**Kick-off: mobile robotic MIG/MAG welding cell**

Small steel fabricators want a robot for short batches, but have no room for a permanent welding line. We will offer one compact cell: a six-axis arm, a fixture table and wheeled welding equipment. We expect to build 120 a year.

**Arm**
- 12 kg at the tool flange, torch included, with its centre up to 100 mm ahead of the flange and 100 mm off its axis
- at least 1,300 mm from the first axis to the wrist centre
- at least 200°/s on the first three axes
- repeatability ±0.1 mm
- welding leads must not snag on fixtures; the torch cable wears, and must be changeable without opening any gearing

**Table**
- at least 1,300 x 850 mm, between 700 and 900 mm high
- 2,000 kg spread over the top
- takes system 16 fixtures: 16 mm holes on a 50 mm diagonal grid

**Welding**
- 500 A without pause, water-cooled torch
- 1.2 mm wire on 300 mm, 15 kg spools with a 50 mm hub
- carries a 27 l gas cylinder, 194 mm across and about 1.2 m tall
- the wheeled equipment passes an 800 mm door

**Site**
- indoors, with spatter and grinding dust; enclosures to IP20
- a concrete floor that may be drilled
- one 400 V, 63 A three-phase socket and one 230 V, 32 A socket
- the whole cell under 750 kg, for a small forklift
- robot safety to ISO 10218-1, with two-channel stops and a connection for the customer's guard

We have our own machining, welding, sheet-metal, painting and assembly shops. Regular suppliers cover plastics, forgings, castings of every usual kind, gears, printing, springs, rubber, heat treatment, electronics and catalogue drives.

**Design reasoning**

**What the brief loads**

The worst static case is the arm stretched level. I estimate 22 kg for the upper arm, 22 kg for the elbow, 16 kg for forearm and wrist, and 8 kg for a wire feeder on the elbow. About the shoulder (J2) that gives 9.81 x (12 x 1.54 + 16 x 1.08 + 22 x 0.65 + 8 x 0.44 + 22 x 0.29) = about 590 N m.

The far table corner lies √(1150² + 725²) = 1,360 mm from J1, which stands 200 mm behind the table's edge.

**Decisions**

1. **The arm stands on its own anchored pedestal.** On the table top it would take a 340 mm square of work area, and its braking would shake a frame on levelling feet. The pedestal's floor plate has four M16 anchors, 430 x 320 mm apart. An estimated 2,300 N m in the worst diagonal direction pulls one anchor with 2,300 / 2 x √(1/0.43² + 1/0.32²) = 4.5 kN. Two 16 mm dowels and four M12 screws only locate the table to it.

2. **Link lengths.** J2 stands 165 mm out from J1, the upper arm is 576 mm, and the forearm runs 710 mm along an axis 200 mm above the elbow. Reach is 165 + 576 + √(200² + 710²) = 1,479 mm. The torch neck bends 45°, so with the nozzle upright the wrist stays about 230 mm short of the far corner.

3. **The torch cable runs inside forearm and wrist.** Outside, it would wrap round the forearm and catch on clamps. The 28 mm hose passes a 34.8 mm guide bore and a 44 mm flange bore. Its largest end is 34 mm across, so it draws out as a finished lead. The price is a tight bend in the hose at large J5 angles.

4. **Each drive is shaped by what must pass it.**
   - J1 needs a hollow centre for the harness. Its motor stands 84 mm to one side and drives a 20:64 spur pair into a hollow cycloidal reducer.
   - J2 and J3 have coaxial motors and cycloidal reducers. J3's 412 N m reducer would be overloaded by the 590 N m at J2, so J2 gets the 784 N m size.
   - A coaxial J4 motor would block the torch cable. It hangs under the elbow instead and drives a 50:1 hypoid ring gear round the bore.
   - A motor on the J5 axis would block J6's shaft. Both wrist motors therefore lie in the forearm and drive by 3M belts; J6's shaft runs through J5's hollow strain-wave unit.

| Axis | Needed | Continuous / peak | Motor and reduction |
|---|---|---|---|
| J1 | acceleration only | 470 / 1,200 N m | 1.8 kW, 104:1 |
| J2 | 590 N m | 700 / 1,900 | 2.2 kW, 121:1 |
| J3 | about 200 N m | 280 / 850 | 1 kW, 105:1 |
| J4 | about 30 N m | 40 / 120 | 400 W, 50:1 |
| J5 | 28 N m | 34 / 74 | 200 W, 80:1 |
| J6 | 12 N m | 18 / 45 | 200 W, 50:1 |

   Stretched out, the masses listed above have about 82 kg m² about J1. 1,200 / 82 = 14.6 rad/s² brings them to 260°/s in about 0.3 s; turret, reel and motor rotor add a little. J4's crossed roller bearing sees some 140 N m, or 2 x 140 / 0.1 = 2.8 kN, plus 0.3 kN of weight, against its 42.1 kN static rating. Every motor has a brake and an absolute encoder.

5. **Iron below the shoulder, aluminium beyond it.** Base and turret are cast iron, since their mass does not load J2. Upper arm, elbow, forearm and wrist body are A356. Sand casting suits 120 a year and allows cored rooms for gears and leads; dies would wait years for their volume. Fitting faces carry 3 mm of stock. The J2 and J3 reducer seats are bored in one set-up with their motor pilots, with 0.02 mm of play.

6. **The table is welded plate.** A cast slab would eat into the mass limit. The top is 11.6 mm after grinding, with 8 mm aprons and ribs and 967 holes reamed after welding. Two long aprons alone, cut through a column of holes, have about 11,900 mm³ of section modulus. Under 2,000 kg they carry 2.5 kN m: 210 MPa in S355, before top and ribs help.

7. **Wire feeder on the elbow, reel on the turret.** A feeder on the cart would push wire through several metres of moving conduit. Here the plug lies on the J4 axis, directly behind the hollow forearm. The live feed drive stands on a phenolic block. The reel turns with J1, so its 1,600 mm conduit follows only J2 and J3.

8. **One narrow cart.** Source stands on cooler, the cylinder behind them, and the control cabinet hangs on the source's side. Side by side on the deck they would widen the cart. Two 250 mm wheels and two castors carry about 150 kg. The castors have brakes, or the cart could roll off on a sloping floor; their pedals swing round 28 mm below the deck's rim.

9. **Water and mains share a cabinet, but not a room.** The hose joints sit in a sealed box that drains outside. Filtered air enters through the side wall and leaves under a hood that is shut toward the water couplings.

10. **Stops.** Two relay channels of opposite polarity each switch a contactor and a safe-torque-off input. The customer's guard plugs into the lid.

**Leads that move**

- Six motor leads twist in a 39 mm tube through J1. The four for J3 to J6 go on: they loop across J2, climb inside the upper arm and loop again at the elbow.
- The 48 mm dress pack carries current, gas, water and feeder control. It has 1,700 mm from cabinet lid to first arm clamp, for an estimated need of 1,560 mm.
- Power and signal trunks unplug at the base.

**How the pieces are made**

- Sand-cast and milled: base, turret, arm links, wrist body.
- Laser-cut plate and sawn tube, welded: table and pedestal; their fits are machined after welding.
- Laser-cut and, where needed, bent: cart deck, bottle cradle, cabinet, brackets, feeder cover, base cover.
- Deburred by our shops: the table top and aprons, which stay bare, after grinding and reaming, and all other cut edges before any paint goes on. The model shows these edges sharp, so each drawing must carry a note.
- Turned: flanges, seal tracks, round covers, most torch pieces; the neck is bent copper tube. Spur gears are hobbed and case-hardened.
- Nylon powder printing: forearm covers, cable guides, reel outlet, whose shapes would otherwise need tools.
- Vacuum-formed: reel case and lid. Injection-moulded: the two feeder end frames.
- Bought: motors, reducers, hypoid sets, bearings, belts, seals, welding source, cooler, feed drive, pendant and control units.

**Order of assembly**

1. Weld and machine table and pedestal, join them, screw the base cover under the pedestal's top, anchor the pedestal and level the feet.
2. Build turret, J1 reducer and base as one unit and bolt it down.
3. Add the J1 motor, J2 drive, upper arm, and the elbow with its J3 drive.
4. Build forearm and wrist on the bench. Slide them into the J4 bearing, fit ring gear and seal tube from behind, then the J4 motor from below.
5. Draw in the harness, close the covers, and fit feeder, torch cable, reel and torch.
6. Load the cart and connect it.
7. Grease each gear room with its outlet open, and set each axis by its gauge holes.

For service, the torch cable comes out once its clamp screw, hoses and sensor plug behind the feeder door, and the torch end, are released. Cabinet units come out through the door.

**Check against the brief**

| Target | Verdict |
|---|---|
| 12 kg with the given offsets | met at rest, on estimated masses; tightest at J2, 590 of 700 N m |
| Reach 1,300 mm | met, 1,479 mm |
| 200°/s on J1 to J3 | met; slowest is J2 at 240°/s |
| Repeatability ±0.1 mm | not shown; J1's drawn spur play alone is 0.24 / 64 / 32.5 x 1,479 = 0.17 mm at the wrist; the play of all axes must be added up, then tested |
| Leads clear of fixtures | to be tested; the torch cable lies open for about 180 mm between forearm tube and wrist, and dress pack and wire conduit loop outside the arm; sweep both over the buyer's tallest fixture in the model first |
| Cable change without opening gearing | met, its 34 mm end passes the 34.8 mm bore |
| Table size and height | met, 1,450 x 950 mm at 800 mm |
| 2,000 kg | met with all four feet levelled, 210 of 355 MPa; rocking on two feet, each would carry about 11 kN, too much for a 1,000 kg foot, so each is rated for 1,500 kg |
| System 16 grid | met, except over the ribs, where the middle holes are left out; can the buyer do without these 88? |
| 500 A, wire, spool and cylinder | sizes met; 500 A not shown: the 120 mm² current lead is rated for just that in free air, so its warming inside the closed dress pack must be worked out, then tested, or a thicker lead drawn |
| 800 mm door | met, about 670 mm with castors and their pedals swung out |
| IP20 | met at the cabinet, whose widest air slot is 8 mm of 12.5 mm allowed, at the feeder, with an 11 mm hole in its door, and at the arm's base, which would be open from below through a 160 mm hole in the pedestal; a screwed-on sheet with 8 mm drain holes closes it |
| Sockets | met at 400 V, about 36 of 63 A; open at 230 V, where 28 of 32 A leaves out the servo drive's losses and power factor, which must be worked in |
| Under 750 kg | met by estimate, 645 kg |
| ISO 10218-1 | missed at the end stops of J1 to J3, which must halt the loaded arm from full speed; the stop circuits' performance level is to be worked out, the rest tested |
| 120 a year | processes chosen for it; not costed |

Trade-offs I accept, and points still open:

- Beyond about 90° of J5 the torch hose bends tighter than three diameters, so it is a wear part; its maker must name the radius at which the water hoses kink, and if J5 bends them tighter, its range must shrink.
- Only the cart rolls, and the dress pack must be released at the feeder and the arm clamps before the cart can leave.
- The J1 to J3 end buffers are meant for the drives' peak torque, not a run-in at full speed. At J1 that is at least 82 x 4.54² / 2 = 845 J; buffers, screws and lugs must be sized anew for each axis's energy and proven by run-in, which may cost some range.
- The turret may be porous beside the J2 grease inlet; the first casting is cut open there before more are poured, and pores would call for a chill or a thinner boss.
- The feeder frames have sharp inside corners, where ABS cracks; they must be rounded before the moulds are cut.

The new end stops and the frames' radii are not drawn yet in the model that follows, and they hold up its release.

design.py (build123d, millimetres) builds the pieces and their assembly, and ends with product, the parts list, where each made piece names the folder of its shop programs. Its other words: bodies: what moves as one, the first standing still; joins: how the copies of a body hold; joints: a tree, each at 0 in the pose drawn; holds_by: the pair that keeps a setting, or hand, or load; couples: gears, screws, belts and cables; cables: drawn only; order: each copy with the way it comes from, and how far; show: about six seconds of the product at work; carries: the load of its use; yearly: how many are made in a year; spec: the ratings, loads, sizes and flows of such a product; drives: what moves each axis; tools: tool points with their payload; unit: two parts of one bought reducer or screw; tolerances: datums, sizes and fits that matter, by piece. Part 1 of 7:

FILE: design.py
"""Mobile robotic MIG/MAG welding cell: six-axis hollow-wrist arm, fixture table with pedestal, and welding cart."""

import math
from bisect import bisect
from collections import namedtuple
from functools import cache
from itertools import accumulate

from build123d import *


# ---- Skeleton
J1_X, BASE_Z = -200, 816  # J1 behind the table's edge; base face above the floor
SHOULDER_X, SHOULDER_Z = 165, 430  # J2 from J1 and from the base face
UPPER_ARM, ELBOW_RISE, FOREARM, FLANGE = 576, 200, 710, 100  # J2 to J3, J3 to J4, J3 to J5, J5 to the flange
WRIST_TILT = 22
STOCK = 3  # machining stock on castings
LEAD = 0.6  # lead-in chamfer of seats and spigots
FIT, WIDE_FIT = 0.04, 0.15  # play of close and of loose pilots in their seats
CLOSE_FIT = 0.02  # of the seats that centre a reducer and its motor on each other
PLUG_D, PLUG_PITCH = 10, 1  # grease ports, for plugs DIN 906 and DIN 908 and for nipples DIN 71412
SHIM, CLAMP_GAP = 0.5, 0.5  # shim that sets a hypoid's tooth contact; gap under a bearing's retainer

# ---- Base and J1
FOOT, FOOT_T, FOOT_HOLES, FOOT_DOWELS, FOOT_PADS = 340, 24, 300, 244, (68, 80)
DRUM_D, DRUM_TOP, DRUM_WALL = 344, 219, 8
BOX_BACK, BOX_W, BOX_TOP = -268, 224, 165  # connector box
SHELF_UNDER, J1_SEAT = 112, 135  # shelf that carries the J1 reducer
TURRET_UNDER, GEAR_ROOM_TOP, J1_PAD = 222, 260, 275
J1_MODULE, J1_PINION, J1_GEAR, J1_GEAR_Z, J1_GEAR_W = 2, 20, 64, 238, 14
J1_MOTOR_ANGLE = 105
J1_TUBE_D, J1_TUBE_BORE = 45, 39
O_RING, O_RING_DEEP = 2, 1.6  # cord and recess of the seal on the tube's flange
J1_DRAIN_ANGLE, J1_DRAIN_Z, J1_DRAIN_R, J1_DRAIN_D = -66, 122, 76, 5  # old grease leaves down through the carrier, and out along a rib of the shelf
STOP_RADIUS, STOP_Z = 192, 198  # the J1 stop
COWL_TOP, POST_X = 296, -128

# ---- Shoulder, upper arm and elbow; y is measured from the arm's middle plane
J2_SEAT_Y, J2_MOTOR_Y, J2_SHROUD_Y = -48, 22, 78
J3_SEAT_Y, J3_MOTOR_Y = -78, -12
ARM_OUTER_Y, ARM_INNER_Y, ARM_WALL = -168, -104, 7
J2_HUB_D, J2_HUB_Y, J2_POCKET_D, J2_POCKET_Y, J2_SCREW_Y = 192, -72, 164, -150, -100
J3_HUB_D, J3_HUB_Y, J3_POCKET_D, J3_POCKET_Y, J3_SCREW_Y = 152, -98, 134, -152, -122
ARM_WINDOWS = ((-35, 195), (-30, 435))  # harness windows on the inner side
J2_RANGE = (-45, 155)
STOP_BOSSES = ((-60, -72, 130, 44), (-62, -77, UPPER_ARM - 76, 26))  # of the J2 and J3 stops: x, y, z, diameter
BRACKET_Y = -170
BRACKETS = ((-102, 124), (-25, 432))  # middle between the two screws of each hose bracket
J4_BACK, J4_FRONT, J4_BEARING_X = 92, 202, 170
J4_PINION_X, J4_OFFSET, J4_MOTOR_Z = 135, -30, 75
CARTRIDGE_D, CARTRIDGE_L, CARTRIDGE_T = 56, 55, 8  # it carries the J4 pinion's bearings
GEAR_PILOT = 3.5  # how far the J4 ring gear enters the bearing
FEEDER_PAD_Z = 98

# ---- Forearm and wrist
ROOT_X, ROOT_D, TUBE_END = 204, 172, 534
ROOT_BORE, MOUTH_D = 56, 80
CHEEK_INNER_Y, CHEEK_Y, J5_SEAT_Y, J5_OUTPUT_Y = -55, -76, -70, -52
COVER_SEAM_X, COVER_WALL = 538, 3
BELT_PITCH, BELT_W = 3, 9  # HTD 3M
J5_TEETH, J5_BELT, J5_BELT_Y = (36, 36), 188, -90.5  # motor and driven pulley, teeth of the belt
J6_TEETH, J6_BELT, J6_BELT_Y = (24, 64), 260, -104
WRIST_MODULE, WRIST_GEAR, WRIST_PINION, WRIST_GEAR_Y, WRIST_GEAR_W = 1, 64, 24, -44, 6
WRIST_W, WRIST_CORNER, WRIST_BACK, WRIST_FRONT, WRIST_JOINT_Y, WRIST_INNER_Y = 100, 32, 14, 60.5, -45, -27
J6_BEARING_X, J6_PLATE_T, J6_PLATE_CIRCLE = 50, 12, 101
J6_SEALS = ((47, 58, 6), (75, 90, 8))  # behind and before the J6 gear room: shaft, outside, width
NECK_CORNER, NECK_ANGLE, NECK_R = 330, 45, 120

# ---- Feeder, from J3, and reel, from the base face
FEEDER_Y, FEEDER_Z, FEEDER_CASE_X = (-55, 155), (104, 314), (-287, -86)
FEEDER_CLAMP = (-334, -112)
REEL_X, REEL_Z, REEL_D, REEL_Y, POST_T = -191, 530, 330, (-72, 44), 8
HOSE_D, CLAMP_RISE = 48, 29
CONDUIT_D, CONDUIT_R = 10, 150  # the wire conduit is 1600 long, for 1150 from reel to feeder with the arm folded forward; its loop hangs free

# ---- Table and pedestal
TABLE_W, TABLE_L, TABLE_H, APRON_H, APRON_T = 950, 1450, 800, 100, 8  # plate thicknesses
TOP_STOCK, TOP_T = 12, 11.6  # the top is straightened and ground flat after welding
GRID, GRID_HOLE, ROUGH_HOLE = 50, 16, 15.2  # system 16 fixtures; the holes are cut small, and reamed after welding
RIB_X, RIB_Y = 275, 525  # from the middle of the top
RIB_NOTCH = (50, 26)  # deep and high, in each end of a rib: room for the reamer and for a bolt in the hole of the apron
LEG, LEG_WALL, LEG_X, LEG_Y, LEG_FOOT = 60, 4, 363, 613, 50
RAIL, RAIL_Z = 30, 294
LEG_PLATE_T, FOOT_PLATE_T, LEG_SCREWS = 10, 16, 96
PEDESTAL_L, PEDESTAL_W, PEDESTAL_LEG_X, PEDESTAL_LEG_Y = 395, 380, (-338, -52), 93  # the front legs
FLOOR_PLATE, FLOOR_ANCHORS = (490, 380, 16), (430, 320)  # for four M16 anchors in the shop's floor, which take the arm's 2300 N m

# ---- Cart
DECK_Z, DECK_T = 160, 4
DECK_X, DECK_W = (-1650, -680), 250
AXLE_X, WHEEL_D, WHEEL_W, REAR_W = -1530, 250, 50, 424
CASTOR_X, CASTOR_Y, CASTOR_HOLES = -778, 187, (80, 60)
SOURCE_X, SOURCE_W, COOLER_TOP, SOURCE_TOP = (-1245, -768), 230, 382, 850
CABINET_X, CABINET_Y, CABINET_Z, CABINET_T = (-1206, -770), (-353, -125), (416, 960), 1.5
BOTTLE_X, BOTTLE_D, CRADLE_X, CRADLE_Y, CRADLE_TOP = -1520, 194, -1420, (-166, 34), 926
PENDANT_AT, PENDANT_TILT = (-756, 18, 878), 72

# ---- Bought drives, by their catalogue sizes
Servo = namedtuple("Servo", "frame length cap cap_length pilot circle screw flange shaft shaft_length rotor stack")
SERVO_110 = Servo(110, 150, 76, 50, 95, 130, 8, 12, 19, 37, 58, 75)
SERVO_80 = Servo(80, 118, 62, 32, 70, 90, 6, 8, 19, 35, 42, 58)
SERVO_60 = Servo(60, 108, 54, 20, 50, 70, 5, 7, 14, 30, 30, 50)
SERVO_FLAT = Servo(76, 42, 50, 8, 30, 64, 4, 7, 8, 34, 44, 14)
Reducer = namedtuple("Reducer", "flange flange_t circle screws screw body depth output proud output_circle output_screw")
J1_REDUCER = Reducer(226, 24, 208, 12, 8, 190, 6, 176, 63, 130, 10)
J2_REDUCER = Reducer(238, 22, 216, 16, 8, 190, 43, 160, 5, 128, 10)
J3_REDUCER = Reducer(164, 18, 148, 16, 6, 130, 40, 110, 5, 84, 10)
J5_REDUCER = Reducer(90, 6, 82, 12, 3, 72, 15, 62, 3, 46, 4)
J4_BEARING, J6_BEARING = (80, 120, 16), (60, 90, 13)  # crossed roller bearings: bore, outside, width
PITCH = {3: 0.5, 4: 0.7, 5: 0.8, 6: 1, 8: 1.25, 10: 1.5, 12: 1.75, 16: 2, 20: 2.5}  # ISO 261, coarse

# ---- Frames of the links
ARM = Pos(J1_X, 0, BASE_Z)
J2 = Pos(SHOULDER_X, 0, SHOULDER_Z)
SHOULDER = ARM * J2
ELBOW = SHOULDER * Pos(0, 0, UPPER_ARM)
J4 = Pos(0, 0, ELBOW_RISE)
FORE = ELBOW * J4
J5 = Pos(FOREARM, 0, 0)
WRIST = FORE * J5 * Rot(0, WRIST_TILT, 0)

# ======================================================================================================================
# Places and features
# ======================================================================================================================
UP, DOWN, NEAR, FAR, FRONT, BACK = (0, 0, 1), (0, 0, -1), (0, -1, 0), (0, 1, 0), (1, 0, 0), (-1, 0, 0)
ON = (Align.CENTER, Align.CENTER, Align.MIN)
CUT = Mode.SUBTRACT


def facing(way, x=0, y=0, z=0):
    """A place at x, y, z whose own z points that way."""
    return Plane((x, y, z), x_dir=FAR if way in (FRONT, BACK) else FRONT, z_dir=way).location


def lifted(places, by):
    return [p * Pos(0, 0, by) for p in places]


def turned_over(places, by=0):
    return [p * Pos(0, 0, by) * Rot(180, 0, 0) for p in places]


def carried(frame, places):
    return [frame * p for p in places]


def polar(r, angle):
    return r * math.cos(math.radians(angle)), r * math.sin(math.radians(angle))


def circle_of(place, d, count, start=0):
    return [place * Pos(*polar(d / 2, start + 360 * k / count)) for k in range(count)]


def groups_of(place, d, spread):
    """Three groups of three, as on the carrier of a cycloidal reducer."""
    return [place * Pos(*polar(d / 2, a + b)) for a in (90, 210, 330) for b in (-spread, 0, spread)]


def corners_of(place, length, width):
    return [place * Pos(u * length / 2, v * width / 2) for u in (-1, 1) for v in (-1, 1)]


def block(x, y, z, r=0, along=Axis.Z):
    """A box between the pairs x, y and z, with its edges along one axis rounded."""
    box = Solid.make_box(x[1] - x[0], y[1] - y[0], z[1] - z[0], Plane((x[0], y[0], z[0])))
    return box.fillet(r, box.edges().filter_by(along) if along else box.edges()) if r else box


def rod(place, d, length):
    return Solid.make_cylinder(d / 2, length, Plane(place))


def outline(points):
    """A face on XY through points (x, y) or (x, y, corner radius)."""
    face = Face(Wire.make_polygon([p[:2] for p in points]))
    for p in points:
        if len(p) > 2:
            face = face.fillet_2d(p[2], [face.vertices().sort_by_distance((*p[:2], 0))[0]])
    return face if face.normal_at().Z > 0 else -face


def slab(place, points, thick):
    return Solid.extrude(Plane(place) * outline(points), Plane(place).z_dir * thick)


def spun(points, place=Location()):
    """The profile (r, z), turned about the place's z."""
    return Solid.revolve(Plane(place * Rot(90, 0, 0)) * outline(points), 360, Axis(place.position, Plane(place).z_dir))


def turned(profile, cuts=()):
    with BuildPart() as piece:
        with BuildSketch(Plane.XZ):
            add(outline(profile))
        revolve(axis=Axis.Z)
        machine(cuts)
    return piece.part


def ring_profile(bore, d, length, c=0.3):
    r, R = bore / 2, d / 2
    return [(r + c, 0), (R - c, 0), (R, c), (R, length - c), (R - c, length), (r + c, length), (r, length - c), (r, c)]


def flange(place, width, t, legs, r=None):
    """Bent sheet that starts at the place's origin and heads along its x; legs are (angle, straight length), up if positive."""
    r, parts = r or t, []
    for angle, length in legs:
        section = Plane(place * Pos(0, 0, t / 2) * Rot(0, 90, 0)) * Face.make_rect(t, width)
        hinge, turn = Pos(0, 0, t + r if angle > 0 else -r), Rot(0, -angle, 0)
        parts.append(Solid.revolve(section, abs(angle), Axis((place * hinge).position, Plane(place).y_dir * -math.copysign(1, angle))))
        place = place * hinge * turn * hinge.inverse()
        parts.append(Solid.make_box(length, width, t, Plane(place * Pos(0, -width / 2, 0))))
        place = place * Pos(length, 0, 0)
    return parts


def punch(places, d, t):
    add([rod(p * Pos(0, 0, -t - 0.1), d, t + 0.2) for p in places], mode=CUT)


# A machined feature. Its places look toward the tool.
Cut = namedtuple("Cut", "kind places d deep other mouth pitch", defaults=(0, 0, 0))


def seat(place, d, high, void=0, mouth=0):
    """A round face or bore whose floor lies at the place; void: the cored hole in it; mouth: height of a fit's lead-in."""
    return Cut("seat", [place], d, high, void, mouth)


def motor_bore(place, d, wall, void):
    """Bored from behind, in one set-up with the reducer's seat, so that the two run in line. Only the lead-in is cut from the motor's side."""
    high = wall + STOCK + 1
    return [seat(place * facing(DOWN, z=STOCK + 1), d, high + 1, void, high), Cut("lead", [place * Pos(0, 0, -4)], d, 5, 0, 4)]


def spigot(place, d, high, outside, mouth=0):
    return Cut("spigot", [place], d, high, outside, mouth)


def pad(place, length, width, high):
    return Cut("pad", [place], length, high, width)


def spot(places, d, high):
    return Cut("spot", places, d, high)


def slot(place, d, length, high):
    """Along the place's x, with round ends."""
    return Cut("slot", [place], d, high, length)


def drilled(places, d, deep, point=False):
    return Cut("drill", places, d, deep, point)


def reamed(places, d, deep, through=False):
    return Cut("ream", places, d, deep, through)


def tapped(places, m, deep, through=False, pitch=None):
    return Cut("tap", places, m, deep, through, pitch=pitch or PITCH[m])


def grease_port(place, reach):
    """Tapped for a plug, and drilled on as far as reach. Each gear room has an inlet and, beyond its gears, an outlet for the old grease."""
    return Cut("tap", [place], PLUG_D, 11, False, reach, PLUG_PITCH)


def gauge_holes(*places):
    """Each joint has one on either link. A gauge with two pins enters both only at the joint's zero, where its encoder is set."""
    return reamed(places, 4, 6)


PAD_CORNER = 10.5


def cutter(cut):
    """What one feature takes away, about its own place."""
    r, c, m = cut.d / 2, LEAD, cut.mouth
    if cut.kind == "pad":
        return block((-r, r), (-cut.other / 2, cut.other / 2), (0, cut.deep), PAD_CORNER)
    if cut.kind == "slot":
        half = cut.other / 2 - r
        return block((-half, half), (-r, r), (0, cut.deep)) + [rod(Pos(x, 0), cut.d, cut.deep) for x in (-half, half)]
    if cut.kind == "spigot":
        R = cut.other / 2
        return spun([(r, 0), (R, 0), (R, cut.deep), *([(r - c, cut.deep), (r - c, m), (r, m - c)] if m else [(r, cut.deep)])])
    if cut.kind in ("seat", "spot", "lead"):
        return spun([(0, 0), (r, 0), *([(r, m - c), (r + c + 0.1, m + 0.1), (r, m + 0.1)] if m else []), (r, cut.deep), (0, cut.deep)])
    if cut.kind == "tap" and not cut.other:
        core, floor = r - cut.pitch / 2, -(m or cut.deep + 2 * cut.pitch)
        return spun([(0, floor - bool(m) * core * math.tan(math.radians(31))), (core, floor), (core, -cut.deep), (r, -cut.deep), (r, 0.5), (0, 0.5)])
    if cut.kind == "drill" and cut.other:
        return spun([(0, -cut.deep - r * math.tan(math.radians(20))), (r, -cut.deep), (r, 0.5), (0, 0.5)])
    return rod(Pos(0, 0, -cut.deep), cut.d, cut.deep + 0.5)


def machine(cuts):
    for cut in cuts:
        tool = cutter(cut)
        add([tool.moved(p) for p in cut.places], mode=CUT)


def threads(cuts):
    return [{"male": False, "d": c.d, "pitch": c.pitch, "from": list(p.position), "to": list((p * Pos(0, 0, -c.deep)).position)} for c in cuts if c.kind == "tap" for p in c.places]


# ======================================================================================================================
# Sculpted bodies
# ======================================================================================================================
def section(x, y0, y1, z0, z1, n, mid, slope, side):
    """The outline across X at x: y0 to y1 wide at height mid, z0 to z1 high. n: 2 an ellipse, 3 full, 6 nearly square; (above, below) if they differ. Both halves lean in from mid by slope, the draft."""
    y, half, edges = (y0 + y1) / 2, (y1 - y0) / 2, []
    for high, power in zip((z1 - mid, z0 - mid), n if isinstance(n, tuple) else (n, n)):
        if abs(high) < 1e-6:
            edges.append(Edge.make_line((x, y1, mid), (x, y0, mid)))
            continue
        lean = min(slope * abs(high), 0.6 * half)
        turns = [k * math.pi / 400 for k in range(401)]
        rise = [abs(math.sin(t)) ** (2 / power) if 0 < k < 400 else 0 for k, t in enumerate(turns)]
        fine = [Vector(x, y + (half - lean * r) * math.copysign(abs(math.cos(t)) ** (2 / power), math.cos(t)), mid + high * r) for t, r in zip(turns, rise)]
        run = [0, *accumulate((b - a).length for a, b in zip(fine, fine[1:]))]
        spots = [(bisect(run, s := run[-1] * k / 12) - 1, s) for k in range(1, 12)]
        points = [fine[0], *(fine[i] + (fine[i + 1] - fine[i]) * ((s - run[i]) / (run[i + 1] - run[i])) for i, s in spots), fine[-1]]
        ways = [Vector(0, -lean, way * high).normalized() * (run[-1] / 12) for way in (1, -1)]
        edges.append(Edge.make_spline(points, ways, parameters=list(range(13)), scale=False))
    return Wire([edges[side < 0], Edge.make_line((x, y0, mid), (x, y1, mid))] if side else edges)


def rounded(s, depth, how):
    """Rows that close the end s over depth: a "dome", a barrel about "y" or "z" (which narrows at its tip, for draft), or "flat" with an edge of that radius."""
    x, y0, y1, z0, z1, n, mid = s
    y, out = (y0 + y1) / 2, []
    for f in (0.12, 0.2, 0.3, 0.4, 0.5, 0.6, 0.7, 0.8, 0.87, 0.93, 0.97, 0.99, 1):
        fy, fz = {"dome": (f, f), "y": (1, f), "z": (f, 1 - (1 - f) ** 4 * 1.3), "flat": (1, 1)}[how]
        edge = abs(depth) * (1 - f) * (how == "flat")
        out.append((x + depth * (1 - math.sqrt(1 - f * f)), y + (y0 - y) * fy + edge, y + (y1 - y) * fy - edge, mid + (z0 - mid) * fz + edge, mid + (z1 - mid) * fz - edge, n, mid))
    return out


def even(rows):
    """Rows at even steps, on curves that pass through the given ones and never overshoot them: a loft through uneven sections bulges."""
    flat = [(*r[:5], *(r[5] if isinstance(r[5], tuple) else (r[5], r[5])), r[6]) for r in rows]
    steps = [math.hypot(b[0] - a[0], max(abs(v - u) for u, v in zip(a[1:5], b[1:5]))) for a, b in zip(flat, flat[1:])]
    rates = [[(v - u) / h for u, v in zip(a, b)] for a, b, h in zip(flat, flat[1:], steps)]
    slopes = [rates[0], *([2 * p * q / (p + q) if p * q > 0 else 0 for p, q in zip(a, b)] for a, b in zip(rates, rates[1:])), rates[-1]]
    out, count = [], min(max(round(sum(steps) / 15), 20), 40)
    for i in range(count):
        s, k = i * sum(steps) / (count - 1), 0
        while k < len(steps) - 1 and s > steps[k]:
            s, k = s - steps[k], k + 1
        t, h = s / steps[k], steps[k]
        r = [(1 + 2 * t) * (1 - t) ** 2 * a + t * (1 - t) ** 2 * h * p + t * t * (3 - 2 * t) * b + t * t * (t - 1) * h * q for a, b, p, q in zip(flat[k], flat[k + 1], slopes[k], slopes[k + 1])]
        out.append((*r[:5], (r[5], r[6]), r[7]))
    return out


def laid(rows, wall, start, end, past):
    rows = [(*r[:5], r[5] if len(r) > 5 else 2.5, r[6] if len(r) > 6 else (r[3] + r[4]) / 2) for r in rows]
    if wall:
        slope = lambda k, i: (rows[min(k + 1, len(rows) - 1)][i] - rows[max(k - 1, 0)][i]) / (rows[min(k + 1, len(rows) - 1)][0] - rows[max(k - 1, 0)][0])
        rows = [(r[0], *(r[i] + wall * math.hypot(1, slope(k, i)) * (1 if i % 2 else -1) for i in range(1, 5)), *r[5:]) for k, r in enumerate(rows)]
    for way, how in ((1, start), (-1, end)):
        first, rest = (rows[0], rows[1:]) if way > 0 else (rows[-1], rows[-2::-1])
        first = (first[0] + way * (wall if how else -past * bool(wall)), *first[1:])
        rows = ((rounded(first, way * max(how[0] - wall, 1), how[1]) if how else [first]) + rest)[::way]
    return even(rows)


def body(rows, wall=0.0, start=None, end=None, side=0, past=1.0, draft=1.5, at=Plane.XY):
    """A smooth solid along X through rows (x, y0, y1, z0, z1, n, mid); n and mid may be left off; mid = z0 (a flat bottom) is for solid bodies with square or dome ends only.
    start, end: (depth, "dome", "y", "z" or "flat") closes that end inside the first or last x, round or with an edge radius, and the next row lies further in than depth; None cuts it square and leaves it open.
    With wall: the room inside, which runs past an open end. side: 1 or -1 gives only what lies above or below mid; a room then reaches 1 past it, so that a half shell is the one less the other. at: where X, Y and Z lie."""
    rows = [(*r[:6], r[6] - side * bool(wall)) for r in laid(rows, wall, start, end, past)]
    near = [(rows[max(k - 1, 0)], rows[min(k + 1, len(rows) - 1)]) for k in range(len(rows))]
    steep = [min(math.hypot(1, max(abs(b[1] - a[1]), abs(b[2] - a[2])) / (b[0] - a[0])), 4) for a, b in near]
    return Solid.make_loft([at * section(*r, math.tan(math.radians(draft)) * s, side) for r, s in zip(rows, steep)])


ALONG_Z = Plane((0, 0, 0), x_dir=UP, z_dir=FAR)  # rows: z, x from and to, y from and to
SIDEWAYS = Plane((0, 0, 0), x_dir=FRONT, z_dir=NEAR)  # rows: x, z from and to, -y from and to

# ======================================================================================================================
# Base
# ======================================================================================================================
ANCHORS = corners_of(facing(UP, z=FOOT_T), FOOT_HOLES, FOOT_HOLES)
BASE_DOWELS = [facing(DOWN, FOOT_HOLES / 2, side * FOOT_DOWELS / 2) for side in (-1, 1)]
CARRIER_SCREWS = groups_of(facing(DOWN, z=SHELF_UNDER), J1_REDUCER.output_circle, 20)
J1_TUBE_SCREWS = circle_of(facing(DOWN, z=SHELF_UNDER), 62, 3, 30)
CONNECTOR_FACE = facing(BACK, BOX_BACK, 0, 90)
CONNECTOR_SCREWS = [CONNECTOR_FACE * Pos(u, v) for u in (-96, 0, 96) for v in (-63, 63)]
J1_STOP = facing(UP, -STOP_RADIUS, 0, STOP_Z)
BASE_PLUGS = [Rot(0, 0, a) * facing(FRONT, DRUM_D / 2 + 6, 0, z) for a, z in ((J1_DRAIN_ANGLE, J1_DRAIN_Z), (46, 186))]  # grease outlet of J1, and sight hole of the dry room round the reducer
J1_DRAIN = Pos(*polar(J1_DRAIN_R, J1_DRAIN_ANGLE))
BASE_CUTS = [
    *(pad(p, 112, 112, STOCK + 1) for p in corners_of(facing(DOWN), 272, 272)),
    seat(facing(DOWN, z=SHELF_UNDER), 176, STOCK + 1, void=40),
    seat(facing(DOWN, z=SHELF_UNDER + O_RING_DEEP), 50.6, O_RING_DEEP + 1, void=39),
    tapped(J1_TUBE_SCREWS, 4, 9),
    reamed(BASE_DOWELS, 12, FOOT_T + 2, True),
    drilled(turned_over(ANCHORS, -FOOT_T), 18, FOOT_T + STOCK),
    seat(facing(UP, z=DRUM_TOP), DRUM_D + 8, STOCK + 1, void=DRUM_D - 2 * DRUM_WALL - 6),
    seat(facing(UP, z=J1_SEAT + 3), 200, STOCK + 1, void=40),
    seat(facing(UP, z=J1_SEAT), J1_REDUCER.output + WIDE_FIT, 4, void=40, mouth=3),
    seat(facing(UP, z=SHELF_UNDER - 1), J1_TUBE_D + 0.1, J1_SEAT - SHELF_UNDER + 2, void=39),
    drilled(turned_over(CARRIER_SCREWS, SHELF_UNDER - J1_SEAT), 11, J1_SEAT - SHELF_UNDER + 1),
    spot(ANCHORS, 32, STOCK),
    spot([J1_STOP], 30, STOCK),
    tapped([J1_STOP], 12, 22),
    pad(CONNECTOR_FACE, BOX_W + 12, 164, STOCK + 1),
    tapped(CONNECTOR_SCREWS, 5, 10),
]
BASE_JIG_CUTS = [grease_port(BASE_PLUGS[0], DRUM_D / 2 + 5 - J1_DRAIN_R), grease_port(BASE_PLUGS[1], DRUM_WALL + 9), drilled([J1_DRAIN * Pos(0, 0, J1_SEAT)], J1_DRAIN_D, J1_SEAT - J1_DRAIN_Z, point=True),
                 gauge_holes(facing(FAR, 0, DRUM_D / 2, DRUM_TOP - 10))]


@cache
def base_casting():
    R, inner = DRUM_D / 2, DRUM_D / 2 - DRUM_WALL
    with BuildPart() as base:
        add(block((-FOOT / 2, FOOT / 2), (-FOOT / 2, FOOT / 2), (7, FOOT_T + 2), 14))
        add([block(*((-v / 2, v / 2) for v in FOOT_PADS), (-STOCK, 8), 14).moved(p) for p in corners_of(Location(), FOOT - FOOT_PADS[0], FOOT - FOOT_PADS[1])])  # feet
        add(spun([(0, 7), (R - 4, 7), (R - 4, FOOT_T - 4), (R, FOOT_T + 2), (R, DRUM_TOP + STOCK), (0, DRUM_TOP + STOCK)]))
        add(block((BOX_BACK - STOCK, -100), (-BOX_W / 2, BOX_W / 2), (15, BOX_TOP), 10, Axis.X))
        add([rod(Pos(-STOP_RADIUS, 0, BOX_TOP - 4), 26, STOP_Z - BOX_TOP + 6), block((-STOP_RADIUS, 4 - R), (-11, 11), (BOX_TOP - 4, STOP_Z - 3))])
        add([spun([(0, -10), (20, -10), (11, 0), (0, 0)], p) for p in BASE_PLUGS])
        add(spun([(0, -5), (inner - 2, -5), (inner - 2, 20), (inner, 30), (inner, 98, 8), (96, 118, 8), (80, SHELF_UNDER - STOCK), (0, SHELF_UNDER - STOCK)]), mode=CUT)
        add(spun([(0, J1_SEAT + 6), (96, J1_SEAT + 6), (102, 129, 4), (inner, 109, 6), (inner, DRUM_TOP + 9), (0, DRUM_TOP + 9)]), mode=CUT)
        add(rod(Pos(0, 0, 100), 39, 50), mode=CUT)
        add(rod(BASE_PLUGS[0] * Pos(0, 0, -90), 19, 81))  # rib round the grease outlet
        add(block((BOX_BACK + 16, -182), (-BOX_W / 2 + 7, BOX_W / 2 - 7), (22, BOX_TOP - 7), 5, None), mode=CUT)
        add(block((BOX_BACK - 9, -200), (-BOX_W / 2 + 14, BOX_W / 2 - 14), (36, BOX_TOP - 21), 10, Axis.X), mode=CUT)
        add(block((-200, -120), (-60, 60), (30, 88), 12, Axis.X), mode=CUT)  # way of the harness
    return base.part


def make_base():
    with BuildPart() as base:
        add(base_casting())
        machine(BASE_CUTS + BASE_JIG_CUTS)
    return base.part


# ======================================================================================================================
# Turret
# ======================================================================================================================
J1_CENTRES = J1_MODULE * (J1_PINION + J1_GEAR) / 2
J1_MOTOR_PAD = Rot(0, 0, J1_MOTOR_ANGLE) * Pos(J1_CENTRES, 0, J1_PAD)
J2_MOTOR_PAD = J2 * facing(FAR, y=J2_MOTOR_Y)
J2_SEAT = J2 * facing(NEAR, y=J2_SEAT_Y)
J1_CASE_SCREWS = circle_of(facing(DOWN, z=TURRET_UNDER), J1_REDUCER.circle, J1_REDUCER.screws)
J2_CASE_SCREWS = circle_of(J2_SEAT, J2_REDUCER.circle, J2_REDUCER.screws)
POST_SCREWS = [facing(UP, POST_X + x, 88, COWL_TOP) for x in (-15, 15)]
TURRET_PLUGS = [facing(UP, -58, -50, J1_PAD), facing(UP, SHOULDER_X, -8, SHOULDER_Z + 117)]  # grease inlets of J1 and J2
TURRET_WEB = [(224, 24, 158, -96, 98, 10), (262, 38, 186, -88, 98, 9), (300, 56, 218, -62, 96, 7), (340, 66, 250, -45, 92, 5), (400, 70, 274, -42, 74, 4)]  # z, x from and to, y from and to
TURRET_ROOM = [(238, 66, 152, -80, 85, 6), (262, 66, 173, -75, 85, 6), (300, 70, 204, -46, 83, 6), (340, 79, 236, -30, 79, 5), (360, 82, 244, -28, 74, 4)]
TURRET_PAD = facing(NEAR, -45, -186, 257)
J2_STOP_X, _, J2_STOP_Z, J2_STOP_D = STOP_BOSSES[0]  # the lugs are as wide as the stop, which meets them 3 degrees past each end of the range
J2_LUGS = [end + math.degrees(math.atan2(J2_STOP_X, J2_STOP_Z)) + side * (3 + math.degrees(math.asin(J2_STOP_D / math.hypot(J2_STOP_X, J2_STOP_Z)))) for end, side in zip(J2_RANGE, (-1, 1))]
J2_GAUGE = Rot(0, -50, 0)
HARNESS_PAD = facing(BACK, 43, 0, SHOULDER_Z)  # the leads twist with J1 below it, and loop across J2 above it
HARNESS_SCREWS = [HARNESS_PAD * Pos(u, 0) for u in (-20, 20)]


def motor_screws(place, servo):
    return circle_of(place, servo.circle, 4, 45)


TURRET_CUTS = [
    seat(facing(DOWN, z=TURRET_UNDER), 240, STOCK + 1, void=150),
    seat(facing(DOWN, z=TURRET_UNDER + 7), J1_REDUCER.body + FIT, 8, void=150, mouth=7),
    tapped(J1_CASE_SCREWS, 8, 14),
    seat(J1_MOTOR_PAD, 150, STOCK + 1, void=60),
    seat(J1_MOTOR_PAD * Pos(0, 0, -5), SERVO_110.pilot + FIT, 6, void=46, mouth=5),
    seat(Pos(0, 0, J1_PAD), 74, STOCK + 1, void=46),
    seat(Pos(0, 0, J1_PAD - 8.5), 62, 9.5, void=46),
    tapped(motor_screws(J1_MOTOR_PAD, SERVO_110), 8, 13),
    pad(facing(UP, POST_X, 84, COWL_TOP), 84, 90, STOCK + 1),
    tapped(POST_SCREWS, 10, 20),
    spot(TURRET_PLUGS, 24, STOCK + 1),
    seat(J2_SEAT, J2_REDUCER.flange + 6, 14, void=180),
    seat(J2_SEAT * Pos(0, 0, -14), J2_REDUCER.body + CLOSE_FIT, 15, void=182, mouth=14),
    tapped(J2_CASE_SCREWS, 8, 15),
    seat(J2_MOTOR_PAD, 160, STOCK + 1, void=86),
    *motor_bore(J2_MOTOR_PAD, SERVO_110.pilot + CLOSE_FIT, 15, void=88),
    tapped(motor_screws(J2_MOTOR_PAD, SERVO_110), 8, 16, True),
]
TURRET_JIG_CUTS = [*map(grease_port, TURRET_PLUGS, (18, 23)), tapped(HARNESS_SCREWS, 5, 11), gauge_holes(facing(FAR, 0, DRUM_D / 2, TURRET_UNDER + 8), J2 * J2_GAUGE * facing(UP, 0, -40, 119))]


@cache
def turret_casting():
    R, face, under = DRUM_D / 2, J2_SEAT_Y - STOCK, TURRET_UNDER - STOCK
    barrel, lug = J2 * facing(FAR), J2_STOP_D / 2
    with BuildPart() as turret:
        add(spun([(0, under), (116, under), (120, 240, 4), (R - 9, 236, 4), (R - 8, TURRET_UNDER), (R, TURRET_UNDER), (R, 248, 8), (124, 254, 20), (100, 272, 10), (0, 272)]))
        add(slab(facing(NEAR, y=-92), [(-112, TURRET_UNDER + 2), (22, TURRET_UNDER + 2), (22, 262, 4), (4, 291, 6), (-112, 291, 6)], 94))  # pad for valves and cable boxes
        add(spun([(96, 262), (160, 240), (R + 8, 240, 4), (R + 8, COWL_TOP - 1, 6), (150, COWL_TOP - 1, 10)]) & slab(Pos(0, 0, 230), [(0, 0), polar(400, 134), polar(400, 185), polar(400, 236)], 80))
        add(block((POST_X - 30, POST_X + 30), (62, 108), (262, COWL_TOP + STOCK), 12))
        add(body(TURRET_WEB, at=ALONG_Z))
        add(rod(J1_MOTOR_PAD * Pos(0, 0, -STOCK), 153, 70), mode=CUT)
        add(slab(J1_MOTOR_PAD * Pos(0, 0, -32), [(u * 56, v * 56, 14) for u, v in ((1, 1), (-1, 1), (-1, -1), (1, -1))], 32 + STOCK))
        add([rod(Pos(0, 0, 262), 73, 13 + STOCK), rod(TURRET_PLUGS[0] * Pos(0, 0, -8), 22, 10)])
        add(slab(Pos(0, 0, 203), [(R + 3, -15, 3), (203, -12, 4), (203, 12, 4), (R + 3, 15, 3)], 26))  # lug for the J1 stop
        add(slab(facing(NEAR, y=11), [(R - 4, 224), (201, 224), (201, 232), (222, 330), (150, 330), (150, 244)], 22))
        add(body(TURRET_ROOM, at=ALONG_Z) - [rod(barrel * Pos(0, 0, -100), 226, 200), rod(Location(), 232, J1_PAD - STOCK)], mode=CUT)
        add(spun([(0, face), (119, face), (119, -24, 60), (113, 22, 60), (105, J2_SHROUD_Y, 6), (0, J2_SHROUD_Y)], barrel))
        add([slab(J2 * facing(NEAR, y=-28) * Rot(0, 0, 90 - a), [(106, -lug - 4), (139, -lug, 5), (139, lug, 5), (106, lug + 4)], 19) for a in J2_LUGS])  # lugs for the J2 stop
        add([slab(J2 * facing(NEAR, y=-40) * Rot(0, 0, 90 - a), [(124, -lug, 4), (152, -lug, 4), (152, lug, 4), (124, lug, 4)], 28) for a in J2_LUGS])
        add(block((-26, 26), (-14, 14), (-20, 0), 5).moved(HARNESS_PAD))
        add(rod(TURRET_PLUGS[1] * Pos(0, 0, -10), 22, 12))
        add(spun([(0, 210), (91, 210), (91, TURRET_UNDER + 12), (80, GEAR_ROOM_TOP, 8), (24, GEAR_ROOM_TOP), (24, 290), (0, 290)]), mode=CUT)
        add(rod(J1_MOTOR_PAD * Pos(0, 0, -48), 50, 60), mode=CUT)
        add(spun([(0, -60), (91, -60), (91, -35), (97, -34), (97, -1), (92, 7, 3), (44, 7), (44, J2_MOTOR_Y + STOCK), (81, J2_MOTOR_Y + STOCK), (100, 40, 8), (97, 110), (0, 110)], barrel), mode=CUT)
        add(block((72, 156), (-110, 110), (272, 296), 11, Axis.Y), mode=CUT)  # windows through the web
        add(block((120, 230), (-68, -26), (256, 284), 12, Axis.X), mode=CUT)
        add(block((-100, 6), (-178, -128), (200, 282), 8), mode=CUT)
        add(rod(TURRET_PAD * Pos(0, 0, -14), 36, 16), mode=CUT)
    return turret.part


def make_turret():
    with BuildPart() as turret:
        add(turret_casting())
        machine(TURRET_CUTS + TURRET_JIG_CUTS)
    return turret.part


# ======================================================================================================================
# Upper arm, about J2
# ======================================================================================================================
ARM_ROWS = [(z, x0, x1, y0, ARM_INNER_Y, 5) for z, x0, x1, y0 in (
    (-103, -122, 101, -166), (12, -122, 101, -166), (70, -125, 80, -167), (135, -126, 50, ARM_OUTER_Y), (220, -124, 36, ARM_OUTER_Y), (320, -121, 34, ARM_OUTER_Y),
    (420, -113, 42, ARM_OUTER_Y), (500, -102, 62, ARM_OUTER_Y), (UPPER_ARM - 8, -90, 80, ARM_OUTER_Y), (UPPER_ARM + 82, -90, 80, ARM_OUTER_Y))]
ARM_ROOM = [(z, x0, x1, ARM_OUTER_Y + ARM_WALL, ARM_INNER_Y - ARM_WALL, 4) for z, x0, x1 in ((134, -117, 40), (170, -117, 34), (220, -117, 29), (320, -114, 27), (420, -106, 35), (470, -100, 44), (496, -96, 48))]
J2_OUTPUT_Y, J3_OUTPUT_Y = (y - r.flange_t - r.proud for y, r in ((J2_SEAT_Y, J2_REDUCER), (J3_SEAT_Y, J3_REDUCER)))
J2_HUB_SCREWS = groups_of(facing(NEAR, y=J2_SCREW_Y), J2_REDUCER.output_circle, 22)
J3_HUB_SCREWS = groups_of(facing(NEAR, y=J3_SCREW_Y, z=UPPER_ARM), J3_REDUCER.output_circle, 29)
ARM_STOPS = [facing(FAR, x, y, z) for x, y, z, _ in STOP_BOSSES]
BRACKET_SCREWS = [facing(NEAR, x, BRACKET_Y, z + dz) for x, z in BRACKETS for dz in (-24, 24)]
ARM_PORTS = [facing(DOWN, 0, -88, -J2_HUB_D / 2), Pos(0, 0, UPPER_ARM) * Rot(0, -60, 0) * facing(UP, 0, -132, 91)]  # grease outlets of J2 and J3, from the rooms in the hubs
UPPER_ARM_CUTS = [
    seat(facing(FAR, y=J2_HUB_Y), J2_HUB_D + 8, STOCK + 1, void=84),
    seat(facing(FAR, y=J2_OUTPUT_Y), J2_REDUCER.output + FIT, 4, void=84, mouth=3),
    seat(facing(FAR, y=J3_HUB_Y, z=UPPER_ARM), J3_HUB_D + 8, STOCK + 1, void=44),
    seat(facing(FAR, y=J3_OUTPUT_Y, z=UPPER_ARM), J3_REDUCER.output + FIT, 4, void=44, mouth=3),
    spot(ARM_STOPS[:1], J2_STOP_D + 4, STOCK),
    spot(ARM_STOPS[1:], 34, STOCK),
    tapped(ARM_STOPS[1:], 12, 22),
    spot(J2_HUB_SCREWS, 18, 14),
    drilled(J2_HUB_SCREWS, 11, J2_OUTPUT_Y - J2_SCREW_Y + 1),
    spot(J3_HUB_SCREWS, 18, 14),
    drilled(J3_HUB_SCREWS, 11, J3_OUTPUT_Y - J3_SCREW_Y + 1),
    spot(BRACKET_SCREWS, 22, STOCK),
    tapped(BRACKET_SCREWS, 6, 11),
]
UPPER_ARM_JIG_CUTS = [*map(grease_port, ARM_PORTS, (57, 74)), tapped(ARM_STOPS[:1], 20, 34), gauge_holes(J2_GAUGE * facing(UP, 0, -88, J2_HUB_D / 2), facing(BACK, -90, -136, UPPER_ARM - 8))]


def egg(y, less):
    """The outline of the pocket round J2."""
    with BuildSketch() as shape:
        Circle(J2_POCKET_D / 2 - less)
        with Locations((-58, 96)):
            Circle(26 - less)
        big, small, apart = J2_POCKET_D / 2 - less, 26 - less, math.hypot(58, 96)
        middle, half = math.degrees(math.atan2(96, -58)), math.degrees(math.acos((big - small) / apart))
        Polygon(polar(big, middle - half), Vector(-58, 96) + polar(small, middle - half), Vector(-58, 96) + polar(small, middle + half), polar(big, middle + half), align=None)
    return Plane(facing(NEAR, y=y)) * shape.face()


def screw_wells(place, reducer, spread):
    with BuildSketch(Plane(place)) as wells:
        for a in (90, 210, 330):
            SlotArc(Edge.make_circle(reducer.output_circle / 2, start_angle=a - spread, end_angle=a + spread), 25)
    return wells.sketch


def arm_window(z0, z1, grow=0):
    return block((-22 - grow, 22 + grow), (-24 - grow, 24 + grow), (z0, z1), 16 + grow)


def make_arm_grommet():
    with BuildPart() as grommet:
        add([arm_window(-ARM_WALL - 2, 2), arm_window(0, 2.5, 3), arm_window(-ARM_WALL - 3, -ARM_WALL - 0.5, 3)])
        add(arm_window(-12, 4, -2.5), mode=CUT)
    return grommet.part


@cache
def upper_arm_casting():
    top = Pos(0, 0, UPPER_ARM)
    with BuildPart() as arm:
        add(body(ARM_ROWS, start=(103, "z"), end=(82, "z"), at=ALONG_Z))
        add(spun([(0, -136), (J2_HUB_D / 2, -136), (J2_HUB_D / 2, J2_HUB_Y + STOCK), (0, J2_HUB_Y + STOCK)], facing(FAR)))
        add(spun([(0, -136), (J3_HUB_D / 2, -136), (J3_HUB_D / 2, J3_HUB_Y + STOCK), (0, J3_HUB_Y + STOCK)], top * facing(FAR)))
        add(body(ARM_ROOM, start=(10, "flat"), end=(10, "flat"), at=ALONG_Z), mode=CUT)
        add([rod(facing(FAR, x, ARM_INNER_Y - 12, z), d, y - ARM_INNER_Y + 14) for x, y, z, d in STOP_BOSSES] + [rod(p * Pos(0, 0, -20), 18, 22) for p in BRACKET_SCREWS])
        add(rod(ARM_PORTS[1] * Pos(0, 0, -12), 20, 12))
        extrude(egg(J2_POCKET_Y, 0), 70, mode=CUT)
        add(spun([(0, -180), (J3_POCKET_D / 2 + 1, -180), (J3_POCKET_D / 2 - 2, J3_POCKET_Y, 6), (0, J3_POCKET_Y)], top * facing(FAR)), mode=CUT)
        add([spun([(0, J2_POCKET_Y + 9), (40, J2_POCKET_Y + 9, 8), (44, -60), (0, -60)], facing(FAR)), spun([(0, J3_POCKET_Y + 9), (20, J3_POCKET_Y + 9, 6), (23, -90), (0, -90)], top * facing(FAR))], mode=CUT)
        extrude(screw_wells(facing(NEAR, y=J2_SCREW_Y - 10), J2_REDUCER, 22), 60, mode=CUT)
        extrude(screw_wells(top * facing(NEAR, y=J3_SCREW_Y - 10), J3_REDUCER, 29), 40, mode=CUT)
        add([arm_window(-21, 14).moved(facing(FAR, x, ARM_INNER_Y, z)) for x, z in ARM_WINDOWS], mode=CUT)
    return arm.part


def make_upper_arm():
    with BuildPart() as arm:
        add(upper_arm_casting())
        machine(UPPER_ARM_CUTS + UPPER_ARM_JIG_CUTS)
    return arm.part


# ======================================================================================================================
# Elbow housing, about J3
# ======================================================================================================================
J3_SEAT, J3_MOTOR_PAD = facing(NEAR, y=J3_SEAT_Y), facing(FAR, y=J3_MOTOR_Y)
J3_CASE_SCREWS = circle_of(J3_SEAT, J3_REDUCER.circle, J3_REDUCER.screws)
J4_MOTOR_PAD = facing(DOWN, J4_PINION_X, J4_OFFSET, J4_MOTOR_Z)
CARTRIDGE_PAD = J4_MOTOR_PAD * Pos(0, 0, -CARTRIDGE_T - SHIM)
J4_RING_SEAT = J4 * facing(FRONT, J4_BEARING_X + J4_BEARING[2] - CLAMP_GAP)
J4_RING_SCREWS = circle_of(J4_RING_SEAT, 138, 8, 22.5)
J4_COVER_SEAT = J4 * facing(BACK, J4_BACK)
J4_COVER_SCREWS = circle_of(J4_COVER_SEAT, 174, 6)
FEEDER_PLATE_SCREWS = corners_of(facing(UP, 22, -18, FEEDER_PAD_Z), 56, 56)
ELBOW_BOSSES = [facing(NEAR, 140, -88, ELBOW_RISE + 68), facing(NEAR, 90, -94, 36)]
ELBOW_PLUGS = [ELBOW_BOSSES[0] * Pos(0, 0, -1), facing(BACK, -83, -42, 0), facing(FAR, 128, 87, ELBOW_RISE - 72)]  # grease inlets of J4 and J3; outlet of J4
ELBOW_TAG = facing(NEAR, 164, -78.5, 54) * Rot(0, 0, 34)  # pad with two rivet holes, for the label of the J4 motor

ELBOW_CUTS = [
    pad(facing(UP, 20, -18, FEEDER_PAD_Z), 96, 100, STOCK + 1),
    tapped(FEEDER_PLATE_SCREWS, 8, 13),
    seat(J3_SEAT, J3_REDUCER.flange + 2, STOCK + 1, void=120),
    seat(J3_SEAT * Pos(0, 0, -12), J3_REDUCER.body + CLOSE_FIT, 13, void=122, mouth=12),
    tapped(J3_CASE_SCREWS, 6, 15),
    tapped(ELBOW_BOSSES[1:], 8, 12),
    seat(J3_MOTOR_PAD, 116, STOCK + 1, void=62),
    *motor_bore(J3_MOTOR_PAD, SERVO_80.pilot + CLOSE_FIT, 15, void=63),
    tapped(motor_screws(J3_MOTOR_PAD, SERVO_80), 6, 15, True),
    seat(J4 * facing(FRONT, J4_FRONT), 184, STOCK + 1, void=144),
    seat(J4_RING_SEAT, 152 + WIDE_FIT, 17.5, void=112, mouth=J4_FRONT - J4_BEARING_X - J4_BEARING[2] + CLAMP_GAP),
    seat(J4 * facing(FRONT, J4_BEARING_X), J4_BEARING[1], 17, void=108, mouth=J4_BEARING[2] - CLAMP_GAP),
    tapped(J4_RING_SCREWS, 5, 12),
    seat(J4_COVER_SEAT, 203, STOCK + 1, void=146),
    seat(J4_COVER_SEAT * Pos(0, 0, -17), 154 + WIDE_FIT, 18, void=147, mouth=17),
    tapped(J4_COVER_SCREWS, 5, 10),
    seat(CARTRIDGE_PAD, 81.4, STOCK + 1, void=49),
    seat(CARTRIDGE_PAD * Pos(0, 0, -48), CARTRIDGE_D + FIT, 49, void=49),
    tapped(motor_screws(CARTRIDGE_PAD, SERVO_60), 5, 12),
    spot(ELBOW_PLUGS, 18, STOCK),
]
ELBOW_JIG_CUTS = [*map(grease_port, ELBOW_PLUGS, (36, 21, 43)), drilled([facing(NEAR, 136, -77, 24)], 4, 10), drilled([ELBOW_TAG * Pos(u, 0) for u in (-11, 11)], 2.5, 3),
                  gauge_holes(facing(BACK, -85, -22, -8), J4 * facing(UP, J4_FRONT - 8, 0, 91.5))]


@cache
def elbow_casting():
    j3, j4 = facing(FAR), J4 * facing(FRONT)
    with BuildPart() as elbow:
        add(slab(facing(NEAR, y=48), [(0, -40), (70, -46, 30), (198, 60, 14), (198, 170), (104, 170), (100, 92, 20), (0, 80)], 125))  # neck
        fillet([e for e in elbow.edges() if abs(e.center().Y + 14.5) > 60 and e.center().Z < 160 and e.center().X > 20 and (e.center().Z < 70 or e.center().X > 190)], 9)
        add(spun([(0, J4_BACK - STOCK), (99, J4_BACK - STOCK), (105, 102, 20), (105, 150, 40), (93, 186, 40), (89, J4_FRONT + STOCK), (0, J4_FRONT + STOCK)], j4))
        add(spun([(0, J3_SEAT_Y - STOCK), (82, J3_SEAT_Y - STOCK), (85, -60, 40), (85, -4, 12), (76, 12, 4), (0, 12)], j3))
        add(block((-22, 64), (-62, 26), (60, FEEDER_PAD_Z + STOCK), 12))
        add([rod(p * Pos(0, 0, -34), 26, 34) for p in ELBOW_BOSSES[:1]] + [rod(ELBOW_BOSSES[1] * Pos(0, 0, -20), 24, 20), rod(ELBOW_PLUGS[2] * Pos(0, 0, -30), 22, 32)])
        add([block((x, x + 14), (-26, 26), (ELBOW_RISE + 90, ELBOW_RISE + 107), 6, Axis.X) for x in (98, 128)])  # mounting pads
        add(block((-16, 16), (-5, 5), (-4, 0), 3).moved(ELBOW_TAG))
        add([slab(facing(NEAR, y=-52) * Rot(0, 0, 90 - a), [(78, -12), (97, -6, 4), (97, 6, 4), (78, 12)], 22) for a in (126, 313)])  # lugs for the J3 stop
        add(spun([(0, -90), (61, -90), (61, -67), (66, -66), (66, -34), (60, -27, 3), (31.5, -27), (31.5, J3_MOTOR_Y + STOCK), (59, J3_MOTOR_Y + STOCK), (64, 60), (0, 60)], j3), mode=CUT)
        add(spun([(0, 80), (73.5, 80), (73.5, 107), (90, 109, 6), (90, 146, 10), (70, 164, 3), (55, 164), (55, 173), (56.5, 173), (56.5, 189), (72.5, 189), (72.5, 210), (0, 210)], j4), mode=CUT)
        add(block((J4_PINION_X - 42, J4_PINION_X + 42), (J4_OFFSET - 42, J4_OFFSET + 71), (-60, CARTRIDGE_PAD.position.Z - STOCK), 12), mode=CUT)
        add(rod(J4_MOTOR_PAD * Pos(0, 0, -66), CARTRIDGE_D - 2 * STOCK, 72), mode=CUT)
    return elbow.part


def make_elbow_housing():
    with BuildPart() as elbow:
        add(elbow_casting())
        machine(ELBOW_CUTS + ELBOW_JIG_CUTS)
    return elbow.part


# ======================================================================================================================
# Forearm and its covers, on the J4 axis above J3
# ======================================================================================================================
def belt_centres(teeth, belt):
    """Distance between two pulleys that the belt fits."""
    (r1, r2), c = (n * BELT_PITCH / (2 * math.pi) for n in teeth), belt * BELT_PITCH / 2
    for _ in range(20):
        a = math.asin((r2 - r1) / c)
        c = (belt * BELT_PITCH - math.pi * (r1 + r2) - 2 * a * (r2 - r1)) / (2 * math.cos(a))
    return c


# x, half height, -y of the inner side, -y of the cover's crown
BEAM = [(222, 52, -22, 98), (250, 63, -34, 107), (290, 69, -40, 112), (390, 67, -38, 115), (470, 64, -20, 115), (COVER_SEAM_X, 61, -8, 114), (582, 56, 34, 114),
        (620, 47, 55, 114), (650, 43, 55, 114), (680, 42, 55, 114), (FOREARM, 42, 55, 114)]
LOBE_L, LOBE_H, LOBE_Y, LOBE_BEVEL, LOBE_R = 114, 98, -119, 26, 18  # an octagon round J5
WRIST_MOTORS = [facing(NEAR, FOREARM - belt_centres(*drive), CHEEK_Y) for drive in ((J5_TEETH, J5_BELT), (J6_TEETH, J6_BELT))]
MOTOR_PLATE_SCREWS = [p for m in WRIST_MOTORS for p in corners_of(m, 44, 92)]
REAR_COVER_SCREWS = [facing(NEAR, x, CHEEK_Y, side * z) for x, z in ((322, 63), (430, 60), (528, 55)) for side in (-1, 1)]
FRONT_COVER_SCREWS = [facing(NEAR, x, CHEEK_Y, z) for x, z in ((556, 53), (556, -53), (FOREARM + 51, 0))]
J5_SEAT = J5 * facing(NEAR, y=J5_SEAT_Y)
J5_CASE_SCREWS = circle_of(J5_SEAT, J5_REDUCER.circle, J5_REDUCER.screws, 15)
FOREARM_BACK = J4_BEARING_X + GEAR_PILOT + 0.3
J4_GEAR_SCREWS = circle_of(facing(BACK, FOREARM_BACK), 68, 8)
FOREARM_CUTS = [
    pad(facing(NEAR, 505, CHEEK_Y), 550, 170, 16),
    seat(J5_SEAT, J5_REDUCER.flange + 0.6, 7, void=64),
    seat(J5 * facing(NEAR, y=CHEEK_INNER_Y + 1), J5_REDUCER.body + FIT, 17, void=66, mouth=16),
    tapped(J5_CASE_SCREWS, 3, 8),
    tapped(MOTOR_PLATE_SCREWS + REAR_COVER_SCREWS + FRONT_COVER_SCREWS, 4, 9),
    seat(facing(BACK, FOREARM_BACK), 92, STOCK + 1, void=46),
    spigot(facing(BACK, ROOT_X), J4_BEARING[0], ROOT_X - J4_BEARING_X - 2, ROOT_D + 8, mouth=ROOT_X - FOREARM_BACK),
    seat(facing(BACK, ROOT_X + 4), ROOT_BORE, 39, void=50),
    tapped(J4_GEAR_SCREWS, 5, 16),
]
FOREARM_JIG_CUTS = [gauge_holes(facing(UP, ROOT_X + 10, 0, ROOT_D / 2), facing(FAR, FOREARM - 60, CHEEK_INNER_Y, 0))]


def lobe(y0, y1, less=0):
    a, b, c, r = LOBE_L / 2 - less, LOBE_H / 2 - less, LOBE_BEVEL - less * (2 - math.sqrt(2)), LOBE_R - less
    half = [(a, b - c), (a - c, b), (c - a, b), (-a, b - c)]
    return slab(J5 * facing(NEAR, y=y0), [(side * u, side * v, r) for side in (1, -1) for u, v in half], y0 - y1)
